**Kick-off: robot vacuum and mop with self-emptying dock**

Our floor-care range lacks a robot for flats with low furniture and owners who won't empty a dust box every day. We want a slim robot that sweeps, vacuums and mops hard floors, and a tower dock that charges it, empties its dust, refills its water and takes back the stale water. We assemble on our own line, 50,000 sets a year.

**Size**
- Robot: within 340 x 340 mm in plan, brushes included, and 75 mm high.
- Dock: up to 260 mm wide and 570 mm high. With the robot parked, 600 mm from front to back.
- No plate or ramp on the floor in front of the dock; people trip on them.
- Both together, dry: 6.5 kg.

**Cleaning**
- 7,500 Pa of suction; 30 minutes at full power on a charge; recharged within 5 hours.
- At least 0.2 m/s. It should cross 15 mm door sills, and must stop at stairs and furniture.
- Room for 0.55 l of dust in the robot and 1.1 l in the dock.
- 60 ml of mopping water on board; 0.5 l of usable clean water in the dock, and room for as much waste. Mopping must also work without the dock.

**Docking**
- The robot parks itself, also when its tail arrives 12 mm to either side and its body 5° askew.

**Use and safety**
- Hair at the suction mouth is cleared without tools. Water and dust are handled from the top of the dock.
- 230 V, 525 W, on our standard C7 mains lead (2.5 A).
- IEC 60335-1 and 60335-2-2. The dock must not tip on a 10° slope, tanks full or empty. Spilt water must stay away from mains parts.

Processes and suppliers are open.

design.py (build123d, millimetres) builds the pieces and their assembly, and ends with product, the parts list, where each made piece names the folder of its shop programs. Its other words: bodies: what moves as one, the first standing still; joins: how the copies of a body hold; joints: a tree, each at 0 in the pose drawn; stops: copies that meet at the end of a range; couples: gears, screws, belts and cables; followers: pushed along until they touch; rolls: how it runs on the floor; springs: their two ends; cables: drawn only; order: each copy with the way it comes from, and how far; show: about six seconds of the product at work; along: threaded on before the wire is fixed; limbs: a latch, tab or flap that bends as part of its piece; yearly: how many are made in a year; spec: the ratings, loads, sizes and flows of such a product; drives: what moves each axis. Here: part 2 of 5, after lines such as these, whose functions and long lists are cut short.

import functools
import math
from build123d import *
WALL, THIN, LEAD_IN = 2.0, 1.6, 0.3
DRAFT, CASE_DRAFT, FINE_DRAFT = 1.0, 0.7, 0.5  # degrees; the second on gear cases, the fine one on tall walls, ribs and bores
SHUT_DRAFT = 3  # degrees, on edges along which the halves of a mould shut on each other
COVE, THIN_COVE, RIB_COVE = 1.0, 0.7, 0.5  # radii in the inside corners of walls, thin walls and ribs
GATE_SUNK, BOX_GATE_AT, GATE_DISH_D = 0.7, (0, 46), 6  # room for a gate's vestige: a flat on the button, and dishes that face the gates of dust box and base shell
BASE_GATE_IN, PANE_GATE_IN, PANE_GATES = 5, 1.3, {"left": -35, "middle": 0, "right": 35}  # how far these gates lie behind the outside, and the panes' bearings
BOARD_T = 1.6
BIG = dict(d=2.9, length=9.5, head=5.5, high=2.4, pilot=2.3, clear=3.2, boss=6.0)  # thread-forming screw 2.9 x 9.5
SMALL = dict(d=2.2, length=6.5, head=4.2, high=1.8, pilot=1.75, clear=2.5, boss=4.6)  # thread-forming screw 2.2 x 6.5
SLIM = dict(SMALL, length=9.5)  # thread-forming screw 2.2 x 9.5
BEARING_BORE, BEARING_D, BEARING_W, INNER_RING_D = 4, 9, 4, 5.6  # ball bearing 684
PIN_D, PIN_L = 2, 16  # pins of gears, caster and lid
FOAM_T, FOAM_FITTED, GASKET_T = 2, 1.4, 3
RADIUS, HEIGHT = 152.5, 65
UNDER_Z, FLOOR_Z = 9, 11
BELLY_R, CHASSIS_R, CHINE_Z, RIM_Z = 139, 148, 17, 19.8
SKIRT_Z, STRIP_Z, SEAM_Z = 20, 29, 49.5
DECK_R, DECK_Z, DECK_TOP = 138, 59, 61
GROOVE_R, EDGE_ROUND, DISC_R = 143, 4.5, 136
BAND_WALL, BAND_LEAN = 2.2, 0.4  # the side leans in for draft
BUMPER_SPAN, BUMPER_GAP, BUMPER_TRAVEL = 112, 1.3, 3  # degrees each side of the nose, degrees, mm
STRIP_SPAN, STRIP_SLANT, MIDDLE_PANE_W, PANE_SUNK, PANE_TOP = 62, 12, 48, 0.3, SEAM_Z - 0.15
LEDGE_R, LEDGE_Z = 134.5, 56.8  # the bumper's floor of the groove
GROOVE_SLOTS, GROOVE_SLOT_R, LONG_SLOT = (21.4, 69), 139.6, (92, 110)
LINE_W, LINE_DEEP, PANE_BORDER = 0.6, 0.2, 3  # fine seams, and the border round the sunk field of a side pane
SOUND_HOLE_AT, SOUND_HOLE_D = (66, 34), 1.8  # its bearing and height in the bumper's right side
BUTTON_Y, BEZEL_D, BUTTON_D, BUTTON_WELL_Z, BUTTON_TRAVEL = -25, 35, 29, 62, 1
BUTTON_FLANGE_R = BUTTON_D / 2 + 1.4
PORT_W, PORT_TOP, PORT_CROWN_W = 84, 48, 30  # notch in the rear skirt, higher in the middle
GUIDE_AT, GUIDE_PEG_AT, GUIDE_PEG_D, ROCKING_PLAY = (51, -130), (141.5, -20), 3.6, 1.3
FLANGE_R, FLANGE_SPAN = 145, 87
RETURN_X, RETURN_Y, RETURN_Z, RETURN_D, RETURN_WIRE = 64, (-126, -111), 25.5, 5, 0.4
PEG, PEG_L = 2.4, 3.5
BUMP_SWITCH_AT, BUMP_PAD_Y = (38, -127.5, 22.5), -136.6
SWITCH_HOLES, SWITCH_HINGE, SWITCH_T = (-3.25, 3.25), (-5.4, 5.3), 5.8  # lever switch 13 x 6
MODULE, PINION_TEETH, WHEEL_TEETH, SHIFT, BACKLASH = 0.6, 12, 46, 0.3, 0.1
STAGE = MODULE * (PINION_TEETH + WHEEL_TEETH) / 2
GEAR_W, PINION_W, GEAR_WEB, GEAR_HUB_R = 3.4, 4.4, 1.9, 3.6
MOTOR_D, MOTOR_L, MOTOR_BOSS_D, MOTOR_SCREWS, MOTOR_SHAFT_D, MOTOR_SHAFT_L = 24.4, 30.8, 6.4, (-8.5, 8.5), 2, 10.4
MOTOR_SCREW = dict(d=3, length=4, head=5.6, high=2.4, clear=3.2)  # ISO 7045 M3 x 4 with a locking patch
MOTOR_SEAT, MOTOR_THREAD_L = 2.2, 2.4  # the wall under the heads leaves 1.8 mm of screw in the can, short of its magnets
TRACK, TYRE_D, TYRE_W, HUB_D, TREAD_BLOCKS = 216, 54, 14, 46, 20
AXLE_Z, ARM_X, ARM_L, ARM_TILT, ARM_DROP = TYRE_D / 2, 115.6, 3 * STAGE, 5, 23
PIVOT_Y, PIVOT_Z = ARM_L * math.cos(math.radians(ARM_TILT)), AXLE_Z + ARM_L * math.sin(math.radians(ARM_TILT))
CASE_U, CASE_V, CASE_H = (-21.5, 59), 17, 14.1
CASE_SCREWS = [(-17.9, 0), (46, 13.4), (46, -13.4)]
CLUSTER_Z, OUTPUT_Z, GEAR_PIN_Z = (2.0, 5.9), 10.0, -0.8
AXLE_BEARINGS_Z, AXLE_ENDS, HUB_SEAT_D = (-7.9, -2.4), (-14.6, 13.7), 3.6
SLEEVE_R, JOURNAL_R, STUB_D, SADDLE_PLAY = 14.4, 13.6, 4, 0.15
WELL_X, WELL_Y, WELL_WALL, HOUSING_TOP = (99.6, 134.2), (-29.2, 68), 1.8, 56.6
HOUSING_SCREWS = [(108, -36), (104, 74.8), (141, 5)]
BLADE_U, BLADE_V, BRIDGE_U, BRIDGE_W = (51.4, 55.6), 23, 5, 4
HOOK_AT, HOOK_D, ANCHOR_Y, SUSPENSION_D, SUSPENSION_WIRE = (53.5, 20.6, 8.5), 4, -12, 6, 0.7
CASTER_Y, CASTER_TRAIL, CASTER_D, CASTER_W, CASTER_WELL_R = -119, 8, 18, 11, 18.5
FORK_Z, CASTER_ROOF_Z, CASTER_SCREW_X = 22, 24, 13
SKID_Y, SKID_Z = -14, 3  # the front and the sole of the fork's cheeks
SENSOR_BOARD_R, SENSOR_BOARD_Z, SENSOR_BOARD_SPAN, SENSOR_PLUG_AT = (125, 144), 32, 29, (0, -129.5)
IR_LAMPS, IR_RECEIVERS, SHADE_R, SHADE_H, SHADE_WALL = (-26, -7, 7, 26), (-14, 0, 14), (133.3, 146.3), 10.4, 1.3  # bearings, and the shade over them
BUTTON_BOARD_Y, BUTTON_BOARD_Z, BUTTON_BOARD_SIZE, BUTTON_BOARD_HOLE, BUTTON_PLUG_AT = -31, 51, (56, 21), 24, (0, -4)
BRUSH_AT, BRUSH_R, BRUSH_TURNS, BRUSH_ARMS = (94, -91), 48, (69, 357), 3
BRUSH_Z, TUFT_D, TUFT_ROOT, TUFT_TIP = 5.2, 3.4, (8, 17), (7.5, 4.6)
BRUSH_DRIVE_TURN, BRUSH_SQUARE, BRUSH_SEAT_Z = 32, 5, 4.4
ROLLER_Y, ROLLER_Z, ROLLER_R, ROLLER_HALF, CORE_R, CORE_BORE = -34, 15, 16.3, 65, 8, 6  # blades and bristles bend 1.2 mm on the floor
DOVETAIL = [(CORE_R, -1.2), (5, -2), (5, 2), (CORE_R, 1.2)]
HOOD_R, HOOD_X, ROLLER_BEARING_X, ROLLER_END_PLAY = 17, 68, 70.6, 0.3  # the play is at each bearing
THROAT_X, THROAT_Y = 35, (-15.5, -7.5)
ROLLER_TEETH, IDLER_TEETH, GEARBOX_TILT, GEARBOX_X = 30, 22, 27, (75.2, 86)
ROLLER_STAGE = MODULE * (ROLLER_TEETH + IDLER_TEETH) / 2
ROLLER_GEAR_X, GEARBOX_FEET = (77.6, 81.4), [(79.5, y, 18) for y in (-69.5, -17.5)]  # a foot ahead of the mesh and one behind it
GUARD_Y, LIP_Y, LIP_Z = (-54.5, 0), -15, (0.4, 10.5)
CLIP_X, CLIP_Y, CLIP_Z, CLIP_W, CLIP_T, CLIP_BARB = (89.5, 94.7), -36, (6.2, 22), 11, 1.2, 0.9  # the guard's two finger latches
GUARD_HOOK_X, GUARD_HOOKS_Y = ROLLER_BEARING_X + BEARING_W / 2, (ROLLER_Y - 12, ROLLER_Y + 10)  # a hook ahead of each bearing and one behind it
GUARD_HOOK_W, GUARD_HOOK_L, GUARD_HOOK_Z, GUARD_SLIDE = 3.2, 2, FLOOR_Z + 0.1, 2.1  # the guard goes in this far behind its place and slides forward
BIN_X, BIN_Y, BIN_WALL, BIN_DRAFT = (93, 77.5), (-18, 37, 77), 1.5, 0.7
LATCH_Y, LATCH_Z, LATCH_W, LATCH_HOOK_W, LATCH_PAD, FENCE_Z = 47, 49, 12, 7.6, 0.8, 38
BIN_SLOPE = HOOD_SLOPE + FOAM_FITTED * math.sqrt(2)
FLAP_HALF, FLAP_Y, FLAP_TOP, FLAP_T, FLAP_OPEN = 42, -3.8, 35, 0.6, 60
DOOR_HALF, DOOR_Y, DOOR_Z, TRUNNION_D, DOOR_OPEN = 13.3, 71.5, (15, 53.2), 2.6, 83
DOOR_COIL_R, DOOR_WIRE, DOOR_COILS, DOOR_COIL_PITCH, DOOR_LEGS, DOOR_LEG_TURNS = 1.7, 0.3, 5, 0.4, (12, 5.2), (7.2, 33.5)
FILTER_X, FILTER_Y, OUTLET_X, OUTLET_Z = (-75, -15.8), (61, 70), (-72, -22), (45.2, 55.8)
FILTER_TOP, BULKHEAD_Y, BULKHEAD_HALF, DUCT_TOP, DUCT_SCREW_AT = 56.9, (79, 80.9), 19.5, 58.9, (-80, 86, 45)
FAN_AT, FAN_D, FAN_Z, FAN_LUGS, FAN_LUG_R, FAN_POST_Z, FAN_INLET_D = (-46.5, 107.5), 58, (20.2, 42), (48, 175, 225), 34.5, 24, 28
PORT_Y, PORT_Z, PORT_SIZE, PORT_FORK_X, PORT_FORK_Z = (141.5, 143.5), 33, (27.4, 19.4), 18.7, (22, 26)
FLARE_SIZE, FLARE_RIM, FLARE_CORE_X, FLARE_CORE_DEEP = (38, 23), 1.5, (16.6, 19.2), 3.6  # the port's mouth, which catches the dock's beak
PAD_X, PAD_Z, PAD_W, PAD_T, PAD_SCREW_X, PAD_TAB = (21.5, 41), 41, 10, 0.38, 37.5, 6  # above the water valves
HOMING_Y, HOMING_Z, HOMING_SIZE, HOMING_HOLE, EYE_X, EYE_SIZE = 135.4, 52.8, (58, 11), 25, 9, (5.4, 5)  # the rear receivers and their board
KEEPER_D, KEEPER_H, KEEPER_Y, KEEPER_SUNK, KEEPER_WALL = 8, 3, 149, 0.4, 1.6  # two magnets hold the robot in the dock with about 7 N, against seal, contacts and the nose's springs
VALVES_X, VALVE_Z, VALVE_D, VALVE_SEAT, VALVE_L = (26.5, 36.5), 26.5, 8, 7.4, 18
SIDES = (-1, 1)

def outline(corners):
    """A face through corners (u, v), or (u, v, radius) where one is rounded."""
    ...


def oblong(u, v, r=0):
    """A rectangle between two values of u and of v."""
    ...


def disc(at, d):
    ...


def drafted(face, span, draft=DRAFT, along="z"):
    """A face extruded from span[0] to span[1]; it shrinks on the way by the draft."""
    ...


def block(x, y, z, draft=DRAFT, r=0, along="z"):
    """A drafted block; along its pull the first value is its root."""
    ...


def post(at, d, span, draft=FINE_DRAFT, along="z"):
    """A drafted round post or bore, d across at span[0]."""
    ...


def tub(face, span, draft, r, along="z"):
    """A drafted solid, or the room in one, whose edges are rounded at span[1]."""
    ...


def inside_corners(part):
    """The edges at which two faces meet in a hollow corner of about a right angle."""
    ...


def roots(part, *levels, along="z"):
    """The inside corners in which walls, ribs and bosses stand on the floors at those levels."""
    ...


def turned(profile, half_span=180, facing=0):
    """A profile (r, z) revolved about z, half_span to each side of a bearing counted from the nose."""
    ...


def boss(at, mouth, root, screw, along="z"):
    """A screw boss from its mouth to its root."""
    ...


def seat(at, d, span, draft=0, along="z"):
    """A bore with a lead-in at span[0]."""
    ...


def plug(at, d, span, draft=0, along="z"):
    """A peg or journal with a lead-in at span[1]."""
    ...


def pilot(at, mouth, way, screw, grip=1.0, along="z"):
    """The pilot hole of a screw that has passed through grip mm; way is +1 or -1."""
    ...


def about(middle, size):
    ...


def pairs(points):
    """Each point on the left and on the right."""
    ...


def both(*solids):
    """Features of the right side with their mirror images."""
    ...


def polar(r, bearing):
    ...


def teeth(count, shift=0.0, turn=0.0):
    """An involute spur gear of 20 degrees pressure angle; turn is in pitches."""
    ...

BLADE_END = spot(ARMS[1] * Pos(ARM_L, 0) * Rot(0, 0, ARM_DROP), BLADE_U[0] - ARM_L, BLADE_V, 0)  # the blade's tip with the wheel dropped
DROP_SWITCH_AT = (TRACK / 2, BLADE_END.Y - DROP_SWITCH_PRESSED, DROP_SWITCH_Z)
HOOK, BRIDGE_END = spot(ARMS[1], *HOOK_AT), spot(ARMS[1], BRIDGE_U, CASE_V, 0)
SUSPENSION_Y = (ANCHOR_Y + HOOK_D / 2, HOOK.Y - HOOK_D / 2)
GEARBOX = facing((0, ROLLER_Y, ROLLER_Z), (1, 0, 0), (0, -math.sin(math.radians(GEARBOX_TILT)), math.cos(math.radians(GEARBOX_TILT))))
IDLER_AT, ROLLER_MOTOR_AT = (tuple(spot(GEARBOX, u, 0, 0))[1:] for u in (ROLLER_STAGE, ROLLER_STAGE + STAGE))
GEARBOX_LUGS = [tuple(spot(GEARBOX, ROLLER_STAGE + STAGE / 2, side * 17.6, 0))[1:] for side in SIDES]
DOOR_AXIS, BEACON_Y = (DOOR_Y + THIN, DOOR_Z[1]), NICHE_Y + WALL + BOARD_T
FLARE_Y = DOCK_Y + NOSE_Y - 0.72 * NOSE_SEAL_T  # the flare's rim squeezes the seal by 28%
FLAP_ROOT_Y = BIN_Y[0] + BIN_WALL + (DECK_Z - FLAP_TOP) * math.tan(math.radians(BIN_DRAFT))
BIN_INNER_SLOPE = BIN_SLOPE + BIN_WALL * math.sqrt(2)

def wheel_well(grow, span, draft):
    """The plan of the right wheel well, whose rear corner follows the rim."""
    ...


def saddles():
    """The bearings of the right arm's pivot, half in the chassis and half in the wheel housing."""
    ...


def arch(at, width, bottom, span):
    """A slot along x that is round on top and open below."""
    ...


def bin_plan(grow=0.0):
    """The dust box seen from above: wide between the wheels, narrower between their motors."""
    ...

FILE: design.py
def make_button():
    """Its origin is on the floor of the well. A flat on its flange, under the bezel, takes the gate."""
    r, flange, stem_end = BUTTON_D / 2, BUTTON_FLANGE_R, BUTTON_BOARD_Z + BOARD_T + 5 - BUTTON_WELL_Z
    with BuildPart() as button:
        with BuildSketch(Plane.XZ):
            add(outline([(0, 2), (0.85, 2), (0.92, stem_end), (1.85, stem_end), (1.92, 2), (r - 1.3, 2), (r - 1.2, BUTTON_TRAVEL), (flange, BUTTON_TRAVEL), (flange, 1.98), (r, 1.98), (r - 0.03, 3.3, 0.6), (0, 3.3)]))
        revolve(axis=Axis.Z)
        split(bisect_by=Plane.YZ.offset(flange - GATE_SUNK), keep=Keep.BOTTOM)
    return button.part


# ---- Bumper

def band_radius(z):
    return RADIUS - BAND_LEAN * (SEAM_Z - z) / (SEAM_Z - SKIRT_Z)


def strip_opening():
    """The room for the three panes; its ends slant."""
    x, y = polar(200, STRIP_SPAN)
    return drafted(outline([(0, 0), (-x, y), (-x, -200), (x, -200), (x, y)]), (STRIP_Z, SEAM_Z), -STRIP_SLANT)


def guide_slot(at, d, play):
    """Lets the bumper slide back along a post of that size, and stops it both ways."""
    return block(about(at[0], d + 2 * play), about(at[1] - BUMPER_TRAVEL / 2, d + BUMPER_TRAVEL + 0.1), (SKIRT_Z, SKIRT_Z + WALL), 0, r=d / 2 - play)


def sound_hole():
    (x, y), z = polar(RADIUS, SOUND_HOLE_AT[0]), SOUND_HOLE_AT[1]
    return post((y, z), SOUND_HOLE_D, (x - 4, x + 30), -FINE_DRAFT, "x")


def make_bumper_band():
    low, shelf = band_radius(SKIRT_Z), SKIRT_Z + WALL
    guide_x, guide_y = GUIDE_AT
    pad_x = BUMP_SWITCH_AT[0] - 6.7
    tab = outline([(pad_x, -144), (RETURN_X + 4, -130.5), (RETURN_X + 4, RETURN_Y[0]), (guide_x + 5.6, RETURN_Y[0]), (guide_x + 5.6, guide_y + 5.2), (guide_x - 5.6, guide_y + 5.2, 3),
                   (guide_x - 5.6, BUMP_PAD_Y), (pad_x, BUMP_PAD_Y)])
    face, line_z = band_radius(STRIP_Z), STRIP_Z - LINE_W / 2
    line = [(face - LINE_DEEP, line_z), (face + LINE_DEEP, line_z - LINE_W), (face + LINE_DEEP, line_z + LINE_W)]
    with BuildPart() as band:
        add(turned([(low - BAND_WALL, SKIRT_Z), (low, SKIRT_Z, 1.4), (RADIUS, SEAM_Z, 0.3), (RADIUS - BAND_WALL, SEAM_Z)], BUMPER_SPAN))
        add([strip_opening(), sound_hole(), *[turned(line, (BUMPER_SPAN - STRIP_SPAN) / 2 + 0.2, side * (BUMPER_SPAN + STRIP_SPAN) / 2) for side in SIDES]], mode=Mode.SUBTRACT)
        add([turned([(FLANGE_R, SKIRT_Z), (low - 1.8, SKIRT_Z), (low - 1.8, shelf), (FLANGE_R, shelf)], FLANGE_SPAN),
             *both(drafted(tab, (SKIRT_Z, shelf), 0), block((GUIDE_PEG_AT[0] - 2.4, FLANGE_R + 1.5), about(GUIDE_PEG_AT[1] - BUMPER_TRAVEL / 2, 17), (SKIRT_Z, shelf), 0, r=2),
                   block(about(RETURN_X, 7), (RETURN_Y[0] - WALL, RETURN_Y[0]), (shelf, RETURN_Z + 3.5), FINE_DRAFT),
                   block(about(RETURN_X, PEG), (RETURN_Y[0] - 1, RETURN_Y[0] + PEG_L), about(RETURN_Z, PEG)),
                   block((pad_x, 2 * BUMP_SWITCH_AT[0] - pad_x), (BUMP_PAD_Y - WALL, BUMP_PAD_Y), (shelf, RETURN_Z + 3), FINE_DRAFT))])
        fillet(roots(band.part, shelf).filter_by(GeomType.CIRCLE), THIN_COVE)
        add(both(guide_slot(GUIDE_AT, 6.2, 0.15), guide_slot(GUIDE_PEG_AT, GUIDE_PEG_D + 0.1, ROCKING_PLAY)), mode=Mode.SUBTRACT)
    return band.part


def make_bumper_rim():
    lip, (inner, outer) = RADIUS - BAND_WALL - 0.1, about(GROOVE_SLOT_R, 5.6)
    slot = [(inner, LEDGE_Z), (outer, LEDGE_Z), (outer, LEDGE_Z + WALL), (inner, LEDGE_Z + WALL)]
    with BuildPart() as rim:
        add(turned([(LEDGE_R, LEDGE_Z), (GROOVE_R + WALL, LEDGE_Z), (GROOVE_R + WALL + 0.15, HEIGHT - WALL), (lip - 1.3, HEIGHT - WALL, 1.8), (lip - 1.1, SEAM_Z - 2),
                    (lip - 0.2, SEAM_Z - 2), (lip, SEAM_Z), (RADIUS, SEAM_Z, 0.3), (RADIUS - 0.3, HEIGHT, EDGE_ROUND), (GROOVE_R + 0.3, HEIGHT, 1),
                    (GROOVE_R, LEDGE_Z + WALL), (LEDGE_R, LEDGE_Z + WALL)], BUMPER_SPAN))
        add([Rot(0, 0, side * angle) * block(about(0, 11), about(-GROOVE_SLOT_R, 6), (LEDGE_Z, LEDGE_Z + WALL), 0, r=2) for angle in GROOVE_SLOTS for side in SIDES], mode=Mode.SUBTRACT)
        add([turned(slot, (LONG_SLOT[1] - LONG_SLOT[0]) / 2, side * sum(LONG_SLOT) / 2) for side in SIDES], mode=Mode.SUBTRACT)
        add([post(polar(RADIUS - PANE_GATE_IN, bearing), 1.7, (SEAM_Z, SEAM_Z + 0.5), 5) for bearing in PANE_GATES.values()], mode=Mode.SUBTRACT)  # room over the panes' gates
    return rim.part


def pane_ring():
    low, high = band_radius(STRIP_Z) - PANE_SUNK, RADIUS - PANE_SUNK
    return turned([(RADIUS - BAND_WALL + 0.2, STRIP_Z), (low, STRIP_Z), (high, PANE_TOP), (RADIUS - BAND_WALL, PANE_TOP)], 80)


def make_middle_pane():
    with BuildPart() as pane:
        add(pane_ring())
        add(block(about(0, MIDDLE_PANE_W), (-160, 0), (SEAM_Z, STRIP_Z), FINE_DRAFT), mode=Mode.INTERSECT)
    return pane.part


def make_right_pane():
    low, high = STRIP_Z + PANE_BORDER, PANE_TOP - PANE_BORDER
    start, end = math.degrees((MIDDLE_PANE_W / 2 + PANE_BORDER) / RADIUS), STRIP_SPAN - math.degrees(PANE_BORDER / RADIUS)
    field = [(band_radius(z) - PANE_SUNK + out, z + up) for z, out, up in ((low, -LINE_DEEP, 0), (low, 1, -1), (high, 1, 1), (high, -LINE_DEEP, 0))]
    with BuildPart() as pane:
        add(pane_ring())
        add(strip_opening(), mode=Mode.INTERSECT)
        add(block((MIDDLE_PANE_W / 2, 160), (-160, 0), (SEAM_Z, STRIP_Z), FINE_DRAFT), mode=Mode.INTERSECT)
        add(turned(field, (end - start) / 2, (start + end) / 2), mode=Mode.SUBTRACT)
    return pane.part


def make_left_pane():
    with BuildPart() as pane:
        mirror(make_right_pane(), about=Plane.YZ)
    return pane.part


def make_sensor_shade():
    """Shuts each infrared lamp and receiver in a black cell of its own, which is open only toward the pane. Its origin is on the board."""
    (inner, outer), roof, feet = SHADE_R, SHADE_H - SHADE_WALL, pairs([GUIDE_AT])
    cells = [*((bearing, 3.1) for bearing in IR_LAMPS), *((bearing, 4.4) for bearing in IR_RECEIVERS)]
    with BuildPart() as shade:
        add(turned([(inner, 0), (inner + SHADE_WALL - 0.2, 0), (inner + SHADE_WALL - 0.05, roof), (outer + 2, roof), (outer + 2, SHADE_H), (inner + 0.15, SHADE_H)], SENSOR_BOARD_SPAN - 1))
        add([*[Rot(0, 0, bearing) * block(about(side * half, SHADE_WALL), (-outer - 1, -inner - 0.6), (roof, 0), FINE_DRAFT) for bearing, half in cells for side in SIDES],
             *[post(at, 7.6, (roof, 0)) for at in feet]])
        fillet(inside_corners(shade.part), RIB_COVE)
        add(turned([(0, 0), (outer - 0.2, 0), (outer, roof), (outer - 0.03, SHADE_H), (0, SHADE_H)]), mode=Mode.INTERSECT)
        add([*[post(at, 5.2, (SHADE_H, SHADE_WALL)) for at in feet], *[post(at, SLIM["clear"], (0, SHADE_WALL), 0) for at in feet]], mode=Mode.SUBTRACT)
    return shade.part


def coil(d, wire, length):
    """A coil spring, shown as a tube of its fitted length."""
    with BuildPart() as spring:
        with BuildSketch():
            Circle(d / 2)
            Circle(d / 2 - wire, mode=Mode.SUBTRACT)
        extrude(amount=length)
    return spring.part


def make_bumper_spring():
    return coil(RETURN_D, RETURN_WIRE, RETURN_Y[1] - RETURN_Y[0])


# ---- Wheel modules

def make_suspension_spring():
    return coil(SUSPENSION_D, SUSPENSION_WIRE, SUSPENSION_Y[1] - SUSPENSION_Y[0])

def case_plan(inset=0.0):
    front, back, v = CASE_U[0] + inset, CASE_U[1] - inset, CASE_V - inset
    return outline([(front, -v, 16 - inset), (back, -v, 8 - inset), (back, v, 8 - inset), (front, v, 16 - inset)])


def make_right_gear_case():
    pivot, sleeve_end = (ARM_L, 0), WELL_X[0] + 0.2 - ARM_X
    outer_seat, inner_seat = AXLE_BEARINGS_Z
    with BuildPart() as case:
        add([drafted(case_plan(), (0, CASE_H), CASE_DRAFT), post(pivot, 2 * SLEEVE_R, (0, THIN), CASE_DRAFT), post(pivot, 2 * SLEEVE_R, (0, sleeve_end), CASE_DRAFT),
             post(pivot, 2 * JOURNAL_R, (sleeve_end, sleeve_end - 2.4), CASE_DRAFT), post((0, 0), BEARING_D + 3.6, (0, outer_seat)),
             post((STAGE, 0), 5, (0, -WALL)), post((2 * STAGE + 0.5, 0), 6.4, (0, -WALL)),
             block(BLADE_U, (13, BLADE_V), (0, HOOK_AT[2] - 2.5), FINE_DRAFT), block(BLADE_U, (13, BLADE_V), (0, sleeve_end + 1.4), FINE_DRAFT),
             post(HOOK_AT, HOOK_D, (HOOK_AT[2] - 2.5, HOOK_AT[2] + 3))])
        add(tub(case_plan(THIN - 0.1), (CASE_H, THIN), CASE_DRAFT, THIN_COVE), mode=Mode.SUBTRACT)
        add([*[boss(at, CASE_H, THIN, SMALL) for at in CASE_SCREWS],
             post((STAGE, 0), 5.2, (THIN, CLUSTER_Z[1] - 0.2)), post((2 * STAGE, 0), 5.2, (THIN, CLUSTER_Z[0] - 0.2)),
             *[post((ARM_L, v), 6, (THIN, MOTOR_SEAT)) for v in MOTOR_SCREWS]])
        add([post(pivot, MOTOR_D + 0.1, (0, sleeve_end - 3), -CASE_DRAFT), seat(pivot, MOTOR_BOSS_D + 0.1, (0, THIN)),
             *[post((ARM_L, v), MOTOR_SCREW["clear"], (0, MOTOR_SEAT), 0) for v in MOTOR_SCREWS], *[pilot(at, CASE_H, -1, SMALL, WALL) for at in CASE_SCREWS],
             *[seat((0, 0), BEARING_D - 0.04, span) for span in ((outer_seat, outer_seat + BEARING_W), (inner_seat + BEARING_W, inner_seat))],
             post((0, 0), BEARING_D - 1.4, (outer_seat, inner_seat), 0), *[seat((k * STAGE, 0), PIN_D - 0.04, (z - 0.2, GEAR_PIN_Z)) for k, z in zip((2, 1), CLUSTER_Z)]], mode=Mode.SUBTRACT)
    return case.part


def make_left_gear_case():
    with BuildPart() as case:
        mirror(make_right_gear_case(), about=Plane.XZ)
    return case.part


def make_gear_cover():
    top, shoulder = CASE_H + WALL, WELL_X[1] - 0.2 - ARM_X
    thrust_faces = [((k * STAGE, 0), z + GEAR_W + PINION_W + 0.2) for k, z in zip((2, 1), CLUSTER_Z)]
    with BuildPart() as cover:
        add([drafted(case_plan(0.1), (CASE_H, top - 1), 0), drafted(case_plan(0.1), (top - 1, top), 48),  # the chamfer clears the well's corner
             post((ARM_L, 0), 11, (top, shoulder), 40), plug((ARM_L, 0), STUB_D, (shoulder, shoulder + 2.2)),
             *[post((k * STAGE, 0), 4.6, (top, top + 0.6), 5) for k in (1, 2)], block(about(ARM_L - 1, THIN), about(0, 2 * CASE_V - 8), (top, shoulder - 1), 3),
             *[post(at, 4.6, (CASE_H, z)) for at, z in thrust_faces]])
        add([*[post(at, SMALL["clear"], (CASE_H, top), 0) for at in CASE_SCREWS], post((ARM_L, 0), 3.6, (CASE_H, shoulder - 1.2), DRAFT),
             *[seat(at, PIN_D + 0.05, (z, GEAR_PIN_Z + PIN_L + 0.2)) for at, z in thrust_faces]], mode=Mode.SUBTRACT)
    return cover.part


def gear_wheel(width):
    """A 46-tooth wheel with its web cored from below."""
    with BuildPart() as wheel:
        extrude(teeth(WHEEL_TEETH, -SHIFT), width, dir=(0, 0, 1))
        add(turned([(GEAR_HUB_R, 0), (11, 0), (10.8, width - GEAR_WEB), (GEAR_HUB_R + 0.2, width - GEAR_WEB)]), mode=Mode.SUBTRACT)
    return wheel.part


def make_motor_pinion():
    with BuildPart() as pinion:
        extrude(teeth(PINION_TEETH, SHIFT, 0.5), PINION_W - 0.4, dir=(0, 0, 1))
        add(seat((0, 0), MOTOR_SHAFT_D - 0.06, (0, PINION_W)), mode=Mode.SUBTRACT)
    return pinion.part


def cluster(count, shift):
    with BuildPart() as gear:
        add(gear_wheel(GEAR_W))
        extrude(Pos(0, 0, GEAR_W) * teeth(count, shift, 0.5), PINION_W, dir=(0, 0, 1))
        add(seat((0, 0), PIN_D + 0.12, (0, GEAR_W + PINION_W)), mode=Mode.SUBTRACT)
    return gear.part


def make_cluster_gear():
    return cluster(PINION_TEETH, SHIFT)


def make_output_gear():
    with BuildPart() as gear:
        add(gear_wheel(AXLE_ENDS[1] - OUTPUT_Z))
        add(seat((0, 0), BEARING_BORE - 0.08, (0, AXLE_ENDS[1] - OUTPUT_Z)), mode=Mode.SUBTRACT)
    return gear.part


def make_wheel_axle():
    """Both ends are knurled; the hub's end is stepped down, so that its knurl passes through the bearings."""
    (low, high), r, collar = AXLE_ENDS, BEARING_BORE / 2, AXLE_BEARINGS_Z[1] + BEARING_W
    end, step = HUB_SEAT_D / 2, AXLE_BEARINGS_Z[0]
    with BuildPart() as axle:
        with BuildSketch(Plane.XZ):
            add(outline([(0, low), (end - 0.3, low), (end, low + 0.4), (end, step), (r, step + 0.4), (r, collar), (INNER_RING_D / 2, collar, 0.2), (INNER_RING_D / 2, collar + 1.6, 0.2),
                         (r, collar + 1.6), (r, high - 0.4), (r - 0.3, high), (0, high)]))
        revolve(axis=Axis.Z)
    return axle.part


def make_wheel_hub():
    """A cup that opens toward the gear case; its inner ring laps the bearing boss and keeps hair out."""
    rim, bore, nose = HUB_D / 2, HUB_SEAT_D / 2 - 0.015, AXLE_BEARINGS_Z[0] - AXLE_ENDS[0]
    with BuildPart() as hub:
        add(turned([(bore, 0), (rim, 0), (rim - 0.15, TYRE_W), (rim - 1.9, TYRE_W), (rim - 2.05, WALL), (8.6, WALL), (8.5, 11), (7.1, 11), (7, WALL),
                    (4, WALL), (3.9, nose - 0.4), (INNER_RING_D / 2, nose - 0.4), (INNER_RING_D / 2, nose), (bore + LEAD_IN, nose), (bore, nose - LEAD_IN)]))
        add([Rot(0, 0, angle) * block((8, rim - 1.5), about(0, 1.3), (WALL, 9)) for angle in range(0, 360, 60)])
    return hub.part


def make_tyre():
    rim, r, middle = HUB_D / 2, TYRE_D / 2, TYRE_W / 2
    with BuildPart() as tyre:
        add(turned([(rim, 0), (r - 0.3, 0, 1), (r, middle), (r - 0.3, TYRE_W, 1), (rim - 0.15, TYRE_W)]))
        add([Rot(0, 0, (k + row / 2) * 360 / TREAD_BLOCKS + 4.5) * block((r - 1.6, r + 2), about(0, 2.6), (edge, middle + (row - 0.5) * 1.6), 2)
             for k in range(TREAD_BLOCKS) for row, edge in enumerate((0, TYRE_W))], mode=Mode.SUBTRACT)
    return tyre.part


def spring_notch():
    """The right suspension spring's way through the bridge."""
    return block(about(HOOK.X, SUSPENSION_D + 1.6), about(BRIDGE_END.Y - BRIDGE_W / 2, BRIDGE_W + 1.2), (HOUSING_TOP, HOOK.Z - SUSPENSION_D / 2 - 0.5), SHUT_DRAFT)


def make_right_wheel_housing():
    ceiling, stop_x = HOUSING_TOP - THIN, (ARM_X + 0.3, ARM_X + 3.6)
    switch_x, switch_y, switch_z = DROP_SWITCH_AT
    with BuildPart() as housing:
        add(wheel_well(WELL_WALL, (PIVOT_Z, HOUSING_TOP), FINE_DRAFT))
        for x, y in HOUSING_SCREWS:
            inward = Vector(min(max(x, WELL_X[0]), WELL_X[1]), min(max(y, WELL_Y[0]), WELL_Y[1]))
            with BuildSketch(Plane.XY.offset(PIVOT_Z)):
                SlotArc(Edge.make_line((x, y), inward), 6.8)
            extrude(amount=WALL)
        add(wheel_well(0, (PIVOT_Z, ceiling), FINE_DRAFT), mode=Mode.SUBTRACT)
        fillet(roots(housing.part, ceiling).filter_by(GeomType.LINE), THIN_COVE)
        add([block((stop_x[0], WELL_X[1] + 0.8), (BRIDGE_END.Y - BRIDGE_W, BRIDGE_END.Y), (ceiling, BRIDGE_END.Z), FINE_DRAFT),  # a bridge from the outer wall carries the robot's weight
             block(stop_x, (BLADE_END.Y - 10, BLADE_END.Y), (ceiling, BLADE_END.Z - 2), FINE_DRAFT),  # ends the drop
             post((HOOK.X, ANCHOR_Y), HOOK_D, (ceiling, HOOK.Z - 3)), block(about(HOOK.X, 3), (WELL_Y[0] - 0.8, ANCHOR_Y), (ceiling, HOOK.Z + 0.7)),  # the spring's post and its stay
             block(about(switch_x, 11), about(switch_y, 4), (ceiling, switch_z + SWITCH_T)),
             *[plug((switch_x + x, switch_y), 1.9, (switch_z + SWITCH_T, switch_z + 1)) for x in SWITCH_HOLES]])
        add([*saddles(), spring_notch(), *[post(at, BIG["clear"], (PIVOT_Z, PIVOT_Z + WALL), 0) for at in HOUSING_SCREWS],
             block(about(HOOK.X, SUSPENSION_D + 1.6), (SUSPENSION_Y[0], HOOK.Y + 4.5), (HOUSING_TOP, ceiling), r=0.6),
             block((WELL_X[0] + 1, switch_x + 3), (switch_y - 15, switch_y - 8), (ceiling, HOUSING_TOP), 0, r=1.5)], mode=Mode.SUBTRACT)
    return housing.part


def make_left_wheel_housing():
    with BuildPart() as housing:
        mirror(make_right_wheel_housing(), about=Plane.YZ)
    return housing.part


# ---- Caster

def make_caster_fork():
    """Its cheeks are ramps that lead a sill's edge under the wheel. It is screwed fast, so that the tread stays behind the cliff sensors."""
    cheek = CASTER_W / 2 + 0.3
    side = outline([(SKID_Y, FORK_Z), (SKID_Y + 0.2, UNDER_Z + 1, 2.5), *[(y, SKID_Z, 2.5) for y in about(CASTER_TRAIL, 7)], (-SKID_Y, FORK_Z)])
    screws = pairs([(CASTER_SCREW_X, 0)])
    with BuildPart() as fork:
        add([post((0, 0), 2 * CASTER_WELL_R - 3, (FORK_Z, CASTER_ROOF_Z), DRAFT), *[post(at, BIG["boss"], (FORK_Z, FORK_Z - 7.5)) for at in screws]])
        add(both(drafted(side, (cheek - 1, cheek + 4), 0, "x") & block((cheek - 0.1, cheek + 2.4), (-20, 20), (FORK_Z, 0), FINE_DRAFT)))
        add([*[pilot(at, CASTER_ROOF_Z, -1, BIG, WALL) for at in screws], post((CASTER_TRAIL, CASTER_D / 2), PIN_D - 0.04, (-12, 12), 0, "x")], mode=Mode.SUBTRACT)
    return fork.part


def make_caster_wheel():
    r, half, bore = CASTER_D / 2, CASTER_W / 2, PIN_D / 2 + 0.08
    upper = [(r - 0.4, half - 0.4, 1.5), (r - 2.3, half - 0.4), (r - 2.4, 1), (2.8, 1), (2.7, half), (bore, half)]
    with BuildPart() as wheel:
        with BuildSketch(Plane.XZ):
            add(outline([(r, 0), *upper, *[(u, -v, *rest) for u, v, *rest in reversed(upper)]]))
        revolve(axis=Axis.Z)
    return wheel.part


# ---- Side brushes

def make_brush_hub():
    root, end = TUFT_ROOT
    with BuildPart() as hub:
        add(turned([(1.4, BRUSH_SEAT_Z), (3.1, BRUSH_SEAT_Z), (3.2, 2.4), (9.8, 2.4, 1), (10, BRUSH_Z), (9.8, 8.4, 1), (6.9, 8.4), (6.8, BRUSH_SEAT_Z), (4.7, BRUSH_SEAT_Z), (4.6, 8.4), (1.4, 8.4)]))
        add([Rot(0, 0, k * 360 / BRUSH_ARMS) * post((0, BRUSH_Z), TUFT_D + 2, (root - 1, end), 0, "x") for k in range(BRUSH_ARMS)])
        add([block(about(0, BRUSH_SQUARE + 0.05), about(0, BRUSH_SQUARE + 0.05), (5.8, 8.4), 0),
             *[Rot(0, 0, k * 360 / BRUSH_ARMS) * post((0, BRUSH_Z), TUFT_D, (root, end), 0, "x") for k in range(BRUSH_ARMS)]], mode=Mode.SUBTRACT)
    return hub.part


def make_brush_tuft():
    """A bound bundle of bristles that spreads and droops to the floor."""
    (root, end), (wide, high) = TUFT_ROOT, TUFT_TIP
    with BuildPart() as tuft:
        for x, z, w, h in ((end, BRUSH_Z, TUFT_D + 0.8, TUFT_D + 0.2), (BRUSH_R - 6, 2.9, wide - 2, high - 0.5), (BRUSH_R, high / 2 + 0.05, wide, high)):
            with BuildSketch(Plane.YZ.offset(x)):
                with Locations((0, z)):
                    RectangleRounded(w, h, 1.2)
        loft(ruled=True)
        add(post((0, BRUSH_Z), TUFT_D, (root, end), 0, "x"))
        add([post((x, BRUSH_Z + TUFT_D / 2 + 0.15 - (x - end) * 0.082), 0.9, (-5, 5), 0, "y") for x in range(end + 5, BRUSH_R - 6, 2)], mode=Mode.SUBTRACT)  # turns of the binding
    return tuft.part


# ---- Roller and its drive; a roller piece's z runs along the roller

def core_section():
    with BuildSketch() as section:
        RegularPolygon(CORE_R, 8, major_radius=False, rotation=22.5)
        with PolarLocations(0, 4):
            Polygon(*DOVETAIL, align=None, mode=Mode.SUBTRACT)
        Rectangle(CORE_BORE, CORE_BORE, mode=Mode.SUBTRACT)
    return section.face()


def strip_section(tip):
    """A blade or bristle row on its dovetail foot, tip thick at its edge."""
    half = [(5.05, 1.93), (CORE_R, 1.15), (CORE_R + 0.8, 0.9), (ROLLER_R - 0.1, tip / 2)]
    return outline(half + [(u, -v) for u, v in reversed(half)])


def make_roller_core():
    with BuildPart() as core:
        extrude(core_section(), ROLLER_HALF, both=True)
    return core.part


def make_roller_blade():
    with BuildPart() as blade:
        extrude(strip_section(1), ROLLER_HALF, both=True)
    return blade.part


def make_bristle_row():
    with BuildPart() as row:
        extrude(strip_section(3), ROLLER_HALF, both=True)
        with Locations(*[(ROLLER_R, 0, z) for z in range(-ROLLER_HALF + 5, ROLLER_HALF, 5)]):
            Box(2 * (ROLLER_R - CORE_R - 1), 6, 1.2, mode=Mode.SUBTRACT)
    return row.part


def make_roller_cap():
    """A square peg for the core, a flange, and a journal with a flat for the gear."""
    flange, shoulder, end = ROLLER_HALF + THIN, ROLLER_BEARING_X, ROLLER_GEAR_X[1]
    with BuildPart() as cap:
        add([block(about(0, CORE_BORE + 0.08), about(0, CORE_BORE + 0.08), (ROLLER_HALF, ROLLER_HALF - 8), 0), post((0, 0), 21, (ROLLER_HALF, flange), 0),
             post((0, 0), INNER_RING_D, (flange, shoulder)), post((0, 0), BEARING_BORE + 0.02, (shoulder, shoulder + BEARING_W), 0),
             plug((0, 0), BEARING_BORE + 0.02, (shoulder + BEARING_W, end), CASE_DRAFT)])
        add([block((1.4, 3), (-3, 3), (shoulder + BEARING_W + 1, end), 0), post((0, 0), 3.2, (ROLLER_HALF - 8, shoulder - 2))], mode=Mode.SUBTRACT)
    return cap.part


def make_left_roller_cap():
    """The idle end stops at its bearing."""
    with BuildPart() as cap:
        add(make_roller_cap())
        split(bisect_by=Plane.XY.offset(ROLLER_BEARING_X + BEARING_W), keep=Keep.BOTTOM)
    return cap.part


def make_roller_gear():
    (low, high), hub = ROLLER_GEAR_X, ROLLER_BEARING_X + BEARING_W
    with BuildPart() as gear:
        extrude(Pos(0, 0, low) * teeth(ROLLER_TEETH), high - low, dir=(0, 0, 1))
        add(post((0, 0), INNER_RING_D + 0.2, (low, hub), 0))
        add(seat((0, 0), BEARING_BORE - 0.04, (hub, high), CASE_DRAFT) - block((1.38, 3), (-3, 3), (hub + 1.2, high), 0), mode=Mode.SUBTRACT)
    return gear.part


def make_idler_gear():
    with BuildPart() as gear:
        add(cluster(IDLER_TEETH, 0))
        add(turned([(2.7, GEAR_W + PINION_W), (4.2, GEAR_W + PINION_W), (4.1, GEAR_W), (2.8, GEAR_W)]), mode=Mode.SUBTRACT)
    return gear.part


def gearbox_plan(inset=0.0):
    """Round the roller's gear, the idler and the motor; it stands on the chassis floor, where it is open."""
    rounds = [((ROLLER_Y, ROLLER_Z), 12.4), (IDLER_AT, 16.8), (ROLLER_MOTOR_AT, 13.6)]
    with BuildSketch() as plan:
        for at, r in rounds:
            with Locations(at):
                Circle(r - inset)
        for (a, ra), (b, rb) in zip(rounds, rounds[1:]):
            run = Vector(b) - Vector(a)
            turns = [run.normalized().rotate(Axis.Z, side * math.degrees(math.acos((ra - rb) / run.length))) for side in SIDES]
            add(outline([tuple(Vector(at) + n * (r - inset))[:2] for at, r, n in ((a, ra, turns[0]), (b, rb, turns[0]), (b, rb, turns[1]), (a, ra, turns[1]))]))
    return plan.face()


def make_roller_gearbox():
    (back, front), ((foot_x, first_y, foot_z), (_, second_y, _)) = GEARBOX_X, GEARBOX_FEET
    plate = back + 1.8
    with BuildPart() as case:
        add([drafted(gearbox_plan(), (back, front), CASE_DRAFT, "x"), block((back, front - 1), (first_y - 4, second_y + 4), (foot_z - 0.04, foot_z + 2.64), CASE_DRAFT, along="x")])
        add(tub(gearbox_plan(THIN), (front, plate), CASE_DRAFT, THIN_COVE, "x"), mode=Mode.SUBTRACT)
        add([*[boss(at, front, back, SMALL, "x") for at in GEARBOX_LUGS], post(IDLER_AT, 5, (plate, plate + 0.3), along="x"), post(IDLER_AT, 5, (back, back - 4.6), along="x"),
             *[GEARBOX * post((ROLLER_STAGE + STAGE, v), 5.8, (plate, back + MOTOR_SEAT)) for v in MOTOR_SCREWS]])
        add([block((back - 1, front + 1), (-80, 0), (-5, FLOOR_Z), 0), arch((ROLLER_Y, ROLLER_Z), INNER_RING_D + 1.4, FLOOR_Z, (back, plate)),
             seat(ROLLER_MOTOR_AT, MOTOR_BOSS_D + 0.1, (back, plate), 0, "x"), seat(IDLER_AT, PIN_D - 0.03, (plate + 0.3, back - 3.6), 0, "x"),
             *[GEARBOX * post((ROLLER_STAGE + STAGE, v), MOTOR_SCREW["clear"], (back, back + MOTOR_SEAT), 0) for v in MOTOR_SCREWS],
             *[pilot(at, front, -1, SMALL, THIN, "x") for at in GEARBOX_LUGS],
             *[post(at, BIG["clear"], (foot_z - 1, foot_z + 3), 0) for at in GEARBOX_FEET],
             *[block((foot_x, front), about(y, BIG["clear"]), (foot_z - 1, foot_z + 3), -CASE_DRAFT, along="x") for y in (first_y, second_y)]], mode=Mode.SUBTRACT)
    return case.part


def make_gearbox_cover():
    front = GEARBOX_X[1]
    with BuildPart() as cover:
        with BuildSketch(Plane.YZ.offset(front)):
            add(gearbox_plan())
            with Locations(*GEARBOX_LUGS):
                Circle(3.2)
                Circle(SMALL["clear"] / 2, mode=Mode.SUBTRACT)
            add(oblong((-80, 0), (-5, FLOOR_Z)), mode=Mode.SUBTRACT)
        extrude(amount=THIN)
        add([post(IDLER_AT, 5, (front + THIN, front + 3), 5, "x"), post(IDLER_AT, 5, (front, front - 0.6), along="x")])
        add(seat(IDLER_AT, PIN_D + 0.05, (front - 0.6, front + 1.8), 0, "x"), mode=Mode.SUBTRACT)
    return cover.part


def clip_width():
    """The right latch seen from the side: drafted upward, with a tab below that is ramped both ways."""
    x, y = (CLIP_X[0] - 4, CLIP_X[1] + 4), about(CLIP_Y, CLIP_W)
    return block(x, y, (UNDER_Z, CLIP_Z[1]), SHUT_DRAFT).fuse(block(x, y, (UNDER_Z, CLIP_Z[0]), 45))


def guard_hook(y):
    """One of the right hooks, which reach forward over the chassis floor and carry the bearing between them."""
    return tub(oblong(about(GUARD_HOOK_X, GUARD_HOOK_W), (y - GUARD_HOOK_L, y + WALL)), (UNDER_Z, GUARD_HOOK_Z + THIN), DRAFT, RIB_COVE)


def guard_hook_window(y):
    """The window under that hook, through which the mould forms it."""
    span = (UNDER_Z - WALL, GUARD_HOOK_Z)
    blade = block(about(GUARD_HOOK_X, GUARD_HOOK_W + 0.8), (y - GUARD_HOOK_L - 0.4, y + WALL), span, SHUT_DRAFT)
    return blade & block(about(GUARD_HOOK_X, 2 * GUARD_HOOK_W), (y - 2 * GUARD_HOOK_L, y), span, FINE_DRAFT)


def make_roller_guard():
    """With its two hairpin latches pinched it slides back off its hooks. Only the ramped blister under the gear and the latches' tabs hang lower than its plate."""
    low, bearing = UNDER_Z - WALL, (ROLLER_BEARING_X + 0.2, ROLLER_BEARING_X + BEARING_W)
    gear_x, pad = (GEARBOX_X[0] + 1.4, ROLLER_GEAR_X[1] + 1), about(ROLLER_Y - GUARD_SLIDE / 2, BEARING_D - 0.2 - GUARD_SLIDE)
    (inner, outer), (tab, top), catch, t = CLIP_X, CLIP_Z, FLOOR_Z + 0.05, CLIP_T
    clip = outline([(inner, UNDER_Z), (inner + t, UNDER_Z), (inner + t + 0.2, top - t, 0.9), (outer - t - 0.3, top - t, 0.9), (outer - t - 0.05, tab), (outer - 0.08, tab),
                    (outer, catch), (outer + CLIP_BARB, catch), (outer + CLIP_BARB - 0.02, catch + 0.6), (outer - 0.05, catch + 3), (outer - 0.2, top, 2), (inner + 0.2, top, 2)])
    blister = outline([(ROLLER_Y - 19, UNDER_Z), (ROLLER_Y - 18.9, low), (ROLLER_Y - 3, 3.2, 10), (ROLLER_Y + 3, 3.2, 10), (ROLLER_Y + 18.9, low), (ROLLER_Y + 19, UNDER_Z)])
    hollow = outline([(ROLLER_Y - 15, UNDER_Z), (ROLLER_Y - 14.9, 7.6), (ROLLER_Y - 2.8, 4.7, 8), (ROLLER_Y + 2.8, 4.7, 8), (ROLLER_Y + 14.9, 7.6), (ROLLER_Y + 15, UNDER_Z)])
    with BuildPart() as guard:
        add(block(about(0, 2 * (inner + t)), GUARD_Y, (UNDER_Z, low), 25, r=5))
        add([drafted(blister, (gear_x[0] - 3, gear_x[1] + 3), 0, "x") & block((gear_x[0] - THIN, gear_x[1] + THIN), (-60, 0), (low + 1, 0)),
             *both(block(bearing, pad, (UNDER_Z, ROLLER_Z - BEARING_D / 2 - 0.02), FINE_DRAFT), *map(guard_hook, GUARD_HOOKS_Y),
                   drafted(clip, about(CLIP_Y, 2 * CLIP_W), 0, "y") & clip_width())])
        add([block(about(0, 2 * HOOD_X - 1.4), (ROLLER_Y - ROLLER_R + 0.6, LIP_Y), (low, UNDER_Z), 0, r=1),
             drafted(hollow, (gear_x[0] - 1, gear_x[1] + 1), 0, "x") & block(gear_x, (-60, 0), (UNDER_Z, 0), FINE_DRAFT),
             *both(*map(guard_hook_window, GUARD_HOOKS_Y))], mode=Mode.SUBTRACT)
        add(block(about(0, 2 * ROLLER_HALF), (LIP_Y, LIP_Y + THIN), (UNDER_Z, LIP_Z[1]), 0))  # backs the floor lip
    return guard.part


def make_floor_lip():
    with BuildPart() as lip:
        with BuildSketch():
            RectangleRounded(2 * ROLLER_HALF, LIP_Z[1] - LIP_Z[0], 0.6)
        extrude(amount=1)
    return lip.part


# ---- Dust box

def above_slope(level):
    """All that lies behind the plane y + z = level."""
    return drafted(outline([(level - 70, 70), (level, 0), (100, 0), (100, 70)]), (-100, 100), 0, "x")


def door_pocket():
    return tub(oblong(about(0, 2 * DOOR_HALF + 1.2), (DOOR_Z[0] - 0.9, DECK_Z + 1), THIN_COVE), (BIN_Y[2] + 1, DOOR_Y), FINE_DRAFT, RIB_COVE, "y")


def door_window():
    return block(about(0, 2 * DOOR_HALF - 3.4), (DOOR_Y, DOOR_Y - 2.6), (DOOR_Z[0] + 1.5, DOOR_Z[1] - 9), 0, r=2, along="y")


def box_outlet():
    """The notch in the box's rear wall through which the air leaves the filter."""
    return block(OUTLET_X, (BIN_Y[2] - 3, BIN_Y[2] + 2), (DECK_Z, OUTLET_Z[0]))


def make_dust_box():
    floor, back = FLOOR_Z + BIN_WALL, BIN_Y[2] - 1
    room = tub(bin_plan(-BIN_WALL), (DECK_Z, floor), BIN_DRAFT, THIN_COVE) & above_slope(BIN_INNER_SLOPE)
    with BuildPart() as box:
        add(tub(bin_plan(), (DECK_Z, FLOOR_Z), BIN_DRAFT, THIN_COVE + BIN_WALL) & above_slope(BIN_SLOPE))
        add(room.fillet(RIB_COVE, room.faces().filter_by(Plane((0, 0, 0), z_dir=(0, 1, 1)))[0].edges()), mode=Mode.SUBTRACT)
        add([block(about(0, 2 * DOOR_HALF + 4.8), (DOOR_Y - 1.8, back + 0.4), (floor, DECK_Z), FINE_DRAFT),  # round the door's pocket
             block(about(0, 2 * BULKHEAD_HALF), (back + 0.2, BIN_Y[2]), (FLOOR_Z, DECK_Z), 0),  # an upright face for the duct's seal
             block(about(0, 2 * BULKHEAD_HALF), (back - 2 * BIN_WALL, BIN_Y[2]), (FLOOR_Z, floor), 0),  # its heel
             *both(block((DOOR_HALF + 1.5, DOOR_HALF + 4.5), (FILTER_Y[1], back + 0.2), (floor, DECK_Z), FINE_DRAFT),  # close the slots of its pivots
                   block((BIN_X[1] - 1, BIN_X[1] + LATCH_PAD), about(LATCH_Y, LATCH_W - 2), (DECK_Z, LATCH_Z), FINE_DRAFT)),  # the lid's hooks catch under these
             block((FILTER_X[1], FILTER_X[1] + 1.8), (FILTER_Y[0] - 5, DOOR_Y - 0.5), (floor, DECK_Z), FINE_DRAFT),
             *[block(x, y, (floor, FILTER_TOP), FINE_DRAFT) for x in ((FILTER_X[0] - 1.6, FILTER_X[0] + 2), (FILTER_X[1] - 2, FILTER_X[1] + 1))
               for y in (about(FILTER_Y[0] - 3.9, 1.8), (FILTER_Y[1], back + 0.2))]])  # the filters' guides
        add([door_pocket(), door_window(), block((-THROAT_X, THROAT_X), (THROAT_Y[0] + 1.5, THROAT_Y[1] + 1.5), (FLOOR_Z, 30), 0, r=2),
             box_outlet(),
             Pos(0, 0, DOOR_AXIS[1]) * Rot(0, 180, 0) * arch((DOOR_AXIS[0], 0), TRUNNION_D + 0.3, DOOR_AXIS[1] - DECK_Z, about(0, 2 * DOOR_HALF + 5.2))], mode=Mode.SUBTRACT)
    return box.part


def flap_section():
    """A tab on the box's front wall, and a thin lip that lies on the slope over the inlet."""
    y, rise = FLAP_ROOT_Y + 0.08, FLAP_T * math.sqrt(2)
    return outline([(FLAP_ROOT_Y, FLAP_TOP), (y, BIN_INNER_SLOPE - y, RIB_COVE), (FLAP_Y, BIN_INNER_SLOPE - FLAP_Y), (FLAP_Y + rise / 2, BIN_INNER_SLOPE - FLAP_Y + rise / 2),
                    (y + 1.2, BIN_INNER_SLOPE + rise - y - 1.2), (y + 1.2, FLAP_TOP)])


def make_inlet_flap():
    """The air stream lifts it; when the fan stops it shuts the dust in."""
    with BuildPart() as flap:
        extrude(Plane.YZ * flap_section(), FLAP_HALF, both=True)
    return flap.part


def hook_window():
    """The slot through which the mould forms the right hook of the box lid."""
    span, arm = (DECK_Z + THIN, LATCH_Z - 0.2), BIN_X[1] + LATCH_PAD + 0.35
    blade = block((BIN_X[1] - 0.9, arm + WALL), about(LATCH_Y, LATCH_HOOK_W + 1.6), span, SHUT_DRAFT)
    return blade & block((0, arm), about(LATCH_Y, LATCH_W), span, FINE_DRAFT)

def make_box_lid():
    top, lip, arm, catch = DECK_Z + THIN, FILTER_TOP + 0.2, BIN_X[1] + LATCH_PAD + 0.1, LATCH_Z - 0.2
    hook = outline([(arm + 0.5, catch), (arm - 0.85, catch), (arm - 0.83, catch - 0.7), (arm, catch - 2.6), (arm + 0.5, catch - 2.6)])
    with BuildPart() as lid:
        add([drafted(bin_plan(), (DECK_Z, top), 0), drafted(bin_plan(-BIN_WALL - 0.15), (DECK_Z, lip), BIN_DRAFT)])
        add([tub(bin_plan(-2 * BIN_WALL + 0.1), (lip, DECK_Z), 0, RIB_COVE), block(about(0, 2 * DOOR_HALF + 9.6), (DOOR_Y - 2.2, BIN_Y[2]), (lip, DECK_Z), 0)], mode=Mode.SUBTRACT)
        add([*[block((x0 + 0.2, x1 - 0.2), (BIN_Y[2] - 1.8, BIN_Y[2]), (DECK_Z, OUTLET_Z[1])) for x0, x1 in (OUTLET_X, about(0, 2 * DOOR_HALF + 1.2))],  # faces for the duct's seal
             *[block(about(x, 1.4), (BIN_Y[0] + 5, FILTER_Y[0] - 7), (DECK_Z, DECK_Z - 5)) for x in (-58, 0, 58)],  # ribs against the suction
             *both(block((BIN_X[1] - 2, arm + 1.8), about(LATCH_Y, LATCH_W), (DECK_Z, top), 0), block((arm, arm + 1.8), about(LATCH_Y, LATCH_W), (DECK_Z, catch - 2.6), FINE_DRAFT),
                   drafted(hook, about(LATCH_Y, LATCH_HOOK_W), 0, "y"))])
        add([*both(block((DOOR_HALF + 0.4, DOOR_HALF + 2.4), about(DOOR_AXIS[0], TRUNNION_D), (DECK_Z, DOOR_AXIS[1] + TRUNNION_D / 2 + 0.2)),  # hold the door's pivots down
                   block((14, 36), (8, 42), (DECK_Z, DECK_Z - 9), 6, r=7))])
        fillet(roots(lid.part, DECK_Z).filter_by(lambda edge: abs(edge.center().X) < BIN_X[1] - 10 and BIN_Y[0] + 4 < edge.center().Y < FILTER_Y[0]), THIN_COVE)  # ribs and grips
        add(both(tub(oblong((15.4, 34.6), (9.4, 40.6), 5.6), (top, DECK_Z - 7.5), 6, THIN_COVE), hook_window()), mode=Mode.SUBTRACT)  # the first are finger grips
    return lid.part


def make_box_door():
    """Its origin is on its pivot."""
    length = DOOR_Z[1] - DOOR_Z[0]
    with BuildPart() as door:
        with BuildSketch(Plane.XZ):
            add(outline([(-DOOR_HALF, -length, 2), (DOOR_HALF, -length, 2), (DOOR_HALF, -6), (DOOR_HALF - 4, -6), (DOOR_HALF - 4, 0), (-DOOR_HALF, 0)]))
        extrude(amount=THIN - 0.02)
        add(post((0, 0), TRUNNION_D, about(0, 2 * DOOR_HALF + 4), 0, "x"))
    return door.part


def door_spring_legs():
    """Root and tip of the leg on the door and of the leg on the box, about the door's pivot."""
    legs = []
    for x, length, turn, way in zip((0, DOOR_COILS * DOOR_COIL_PITCH), DOOR_LEGS, DOOR_LEG_TURNS, SIDES):
        root = Vector(x, DOOR_COIL_R, 0).rotate(Axis.X, way * turn)
        legs.append((root, root + Vector(0, 0, way * length).rotate(Axis.X, way * turn)))
    return legs


def make_door_spring():
    wire = DOOR_WIRE / 2
    with BuildPart() as spring:
        with BuildSketch(Plane.YZ.offset(-wire)):
            Circle(DOOR_COIL_R + wire + 0.01)
            Circle(DOOR_COIL_R - wire - 0.01, mode=Mode.SUBTRACT)
        extrude(amount=DOOR_COILS * DOOR_COIL_PITCH + DOOR_WIRE)
        add([Solid.make_cylinder(wire - 0.005, (tip - root).length, Plane(root, z_dir=tip - root)) for root, tip in door_spring_legs()])
    return spring.part


def frame(outer, inner, thickness):
    """A die-cut seal."""
    with BuildPart() as seal:
        with BuildSketch():
            add(outer)
            add(inner, mode=Mode.SUBTRACT)
        extrude(amount=thickness)
    return seal.part


def make_throat_seal():
    slant = (THROAT_Y[1] - THROAT_Y[0]) * math.sqrt(2)
    return frame(oblong(about(0, 2 * THROAT_X + 8), about(0, slant + 7), 3), oblong(about(0, 2 * THROAT_X), about(0, slant), 2), FOAM_T)


def make_prefilter():
    with BuildPart() as foam:
        with BuildSketch():
            RectangleRounded(FILTER_X[1] - FILTER_X[0] - 0.4, FILTER_TOP - FLOOR_Z - BIN_WALL, 1)
        extrude(amount=3)
    return foam.part


def make_filter_seal():
    with BuildPart() as foam:
        with BuildSketch():
            RectangleRounded(FILTER_X[1] - FILTER_X[0] - 0.2, FILTER_Y[1] - FILTER_Y[0] - 1, 0.6)
        extrude(amount=GASKET_T)
    return foam.part


# ---- Air duct, rear port and water

def bulkhead_plan(inset=0.0):
    left, right, top, step = OUTLET_X[0] - 3.2 + inset, BULKHEAD_HALF - inset, DUCT_TOP, FAN_Z[1] + 0.2
    return outline([(left, top, 1), (left, step, 1), (-right, step, 1), (-right, FLOOR_Z, 1), (right, FLOOR_Z, 1), (right, top, 1)])


def funnel_mouth(grow=0.0):
    return oblong(about(0, 2 * DOOR_HALF + 2.2 + 2 * grow), (DOOR_Z[0] - 0.8 - grow, OUTLET_Z[1] + grow), 1.2 + grow)


def funnel_end(grow=0.0):
    return oblong(about(0, PORT_SIZE[0] + 2 * grow), about(PORT_Z, PORT_SIZE[1] + 2 * grow), 1.2 + grow)


def funnel(grow):
    """The emptying duct from the door to the rear port."""
    ends = (funnel_mouth(grow), BULKHEAD_Y[0]), (funnel_end(grow), PORT_Y[1])
    return Solid.make_loft([(Pos(0, y, 0) * (Plane.XZ * face)).outer_wire() for face, y in ends], ruled=True)


def fan_hood(grow):
    """The duct from the filter to the top of the fan."""
    end = FAN_AT[1] + FAN_INLET_D / 2 + 4.5 + grow
    x, z = (OUTLET_X[0] - grow, OUTLET_X[1] + grow), (OUTLET_Z[0] - grow, OUTLET_Z[1] + grow)
    nose = drafted(outline([(x[0] - 1, 70), (x[1] + 1, 70), (x[1] + 1, end, 14 + grow), (x[0] - 1, end, 20 + grow)]), (30, 70), 0)
    return block(x, (BULKHEAD_Y[0], end + 1), z, FINE_DRAFT, r=1.2 + grow, along="y") & nose


def fan_inlet():
    return post(FAN_AT, FAN_INLET_D, (FAN_Z[1], OUTLET_Z[0] + 2), 0)


def make_air_duct():
    ear_x, ear_y, ear_z = DUCT_SCREW_AT
    with BuildPart() as duct:
        add([drafted(bulkhead_plan(), BULKHEAD_Y, 0, "y"), funnel(THIN), fan_hood(THIN + 0.4),
             block((ear_x - 4.5, OUTLET_X[0]), (BULKHEAD_Y[0], ear_y + 4), (ear_z, ear_z + WALL), 0, along="y")])
        add([funnel(0), fan_hood(0), fan_inlet(), post((ear_x, ear_y), BIG["clear"], (ear_z, ear_z + WALL), 0),
             block(about(ear_x, BIG["clear"]), (ear_y, ear_y + 5), (ear_z, ear_z + WALL), 0),
             drafted(funnel_end(2 * THIN), (sum(PORT_Y) / 2, PORT_Y[1]), 0, "y")], mode=Mode.SUBTRACT)  # the funnel ends in the port plate's rebate
        fillet(roots(duct.part, BULKHEAD_Y[1], along="y").filter_by_position(Axis.X, -BULKHEAD_HALF, BULKHEAD_HALF), RIB_COVE)
    return duct.part


def make_duct_seal():
    return frame(bulkhead_plan(), [funnel_mouth(), oblong(OUTLET_X, OUTLET_Z, 1.2)], GASKET_T)


def make_fan_seal():
    return frame(disc((0, 0), FAN_INLET_D + 9), disc((0, 0), FAN_INLET_D), FOAM_T)


def flare_mouth(grow=0.0):
    return oblong(about(0, FLARE_SIZE[0] + 2 * grow), about(PORT_Z, FLARE_SIZE[1] + 2 * grow), 1.2 + grow)


def flare():
    """The port widens from the duct's end to the rim on which the dock's seal lies."""
    ends = (funnel_end(), sum(PORT_Y) / 2), (flare_mouth(), FLARE_Y)
    return Solid.make_loft([(Pos(0, y, 0) * (Plane.XZ * face)).outer_wire() for face, y in ends], ruled=True)


def fork_pocket():
    """Room in the flare's right side for the chassis' fork, open below."""
    return block((PORT_FORK_X - WALL / 2 - 0.1, PAD_X[0]), (PORT_Y[1], PORT_Y[1] + 2.7), (PORT_FORK_Z[1] + 0.4, 0), 0)


def make_port_plate():
    """Its flare catches the dock's beak, which turns the robot's tail into line before the spigots enter. The magnet's boss parts the fields of the two homing receivers."""
    screws = pairs([(PAD_SCREW_X, PAD_Z)])
    board_screws, board_y, keeper, boss_x = pairs([(HOMING_HOLE, HOMING_Z)]), HOMING_Y + BOARD_T, (0, HOMING_Z), EYE_X - EYE_SIZE[0] / 2 - 0.2
    rebate = oblong(about(0, PORT_SIZE[0] + 2 * THIN + 0.3), about(PORT_Z, PORT_SIZE[1] + 2 * THIN + 1), 1.2 + THIN)
    with BuildPart() as plate:
        add([block(about(0, PORT_W + 2), PORT_Y, (RIM_Z, DUCT_TOP), 0, r=2, along="y"),
             *both(block((boss_x - 0.3, PORT_W / 2 - 3), (PORT_Y[1], RADIUS), (PORT_TOP, PORT_TOP + THIN), along="y") & post((0, 0), 2 * KEEPER_Y, (0, HEIGHT), 0)),
             block((-boss_x, boss_x), (PORT_Y[1], KEEPER_Y), about(HOMING_Z, KEEPER_D + 2 * KEEPER_WALL), FINE_DRAFT, 1.5, "y"),
             drafted(flare_mouth(FLARE_RIM), (PORT_Y[1], FLARE_Y), FINE_DRAFT, "y"), *[boss(at, PORT_Y[0] - 5.5, PORT_Y[0], SMALL, "y") for at in screws],
             *[boss(at, board_y, PORT_Y[0], SMALL, "y") for at in board_screws]])
        add([flare(), drafted(rebate, (PORT_Y[0], sum(PORT_Y) / 2), 0, "y"),
             *[pilot(at, PORT_Y[1], -1, SMALL, PAD_T, "y") for at in screws], *[pilot(at, board_y, 1, SMALL, BOARD_T, "y") for at in board_screws],
             *both(block((PAD_X[0] - 0.6, PAD_X[0] + 1.4), PORT_Y, about(PAD_Z, PAD_W + 0.4), 0, along="y"),
                   block(about(EYE_X, EYE_SIZE[0]), PORT_Y, about(HOMING_Z, EYE_SIZE[1]), 0, 0.6, "y"),
                   block(about(PORT_FORK_X, WALL + 0.1), PORT_Y, (RIM_Z, PORT_FORK_Z[0]), 0, along="y"), fork_pocket(),
                   block(FLARE_CORE_X, (PORT_Y[0], PORT_Y[0] + FLARE_CORE_DEEP), (PORT_FORK_Z[1] + WALL, PORT_Z + PORT_SIZE[1] / 2), 8, 0.8, "y")),
             seat(keeper, KEEPER_D + 0.1, (KEEPER_Y, KEEPER_Y - KEEPER_SUNK - KEEPER_H), FINE_DRAFT, "y"), post(keeper, KEEPER_D, (PORT_Y[0], PORT_Y[1] + 0.4), DRAFT, "y"),
             *[post((x, VALVE_Z), VALVE_D + 0.3, PORT_Y, 0, "y") for x in VALVES_X]], mode=Mode.SUBTRACT)
    return plate.part
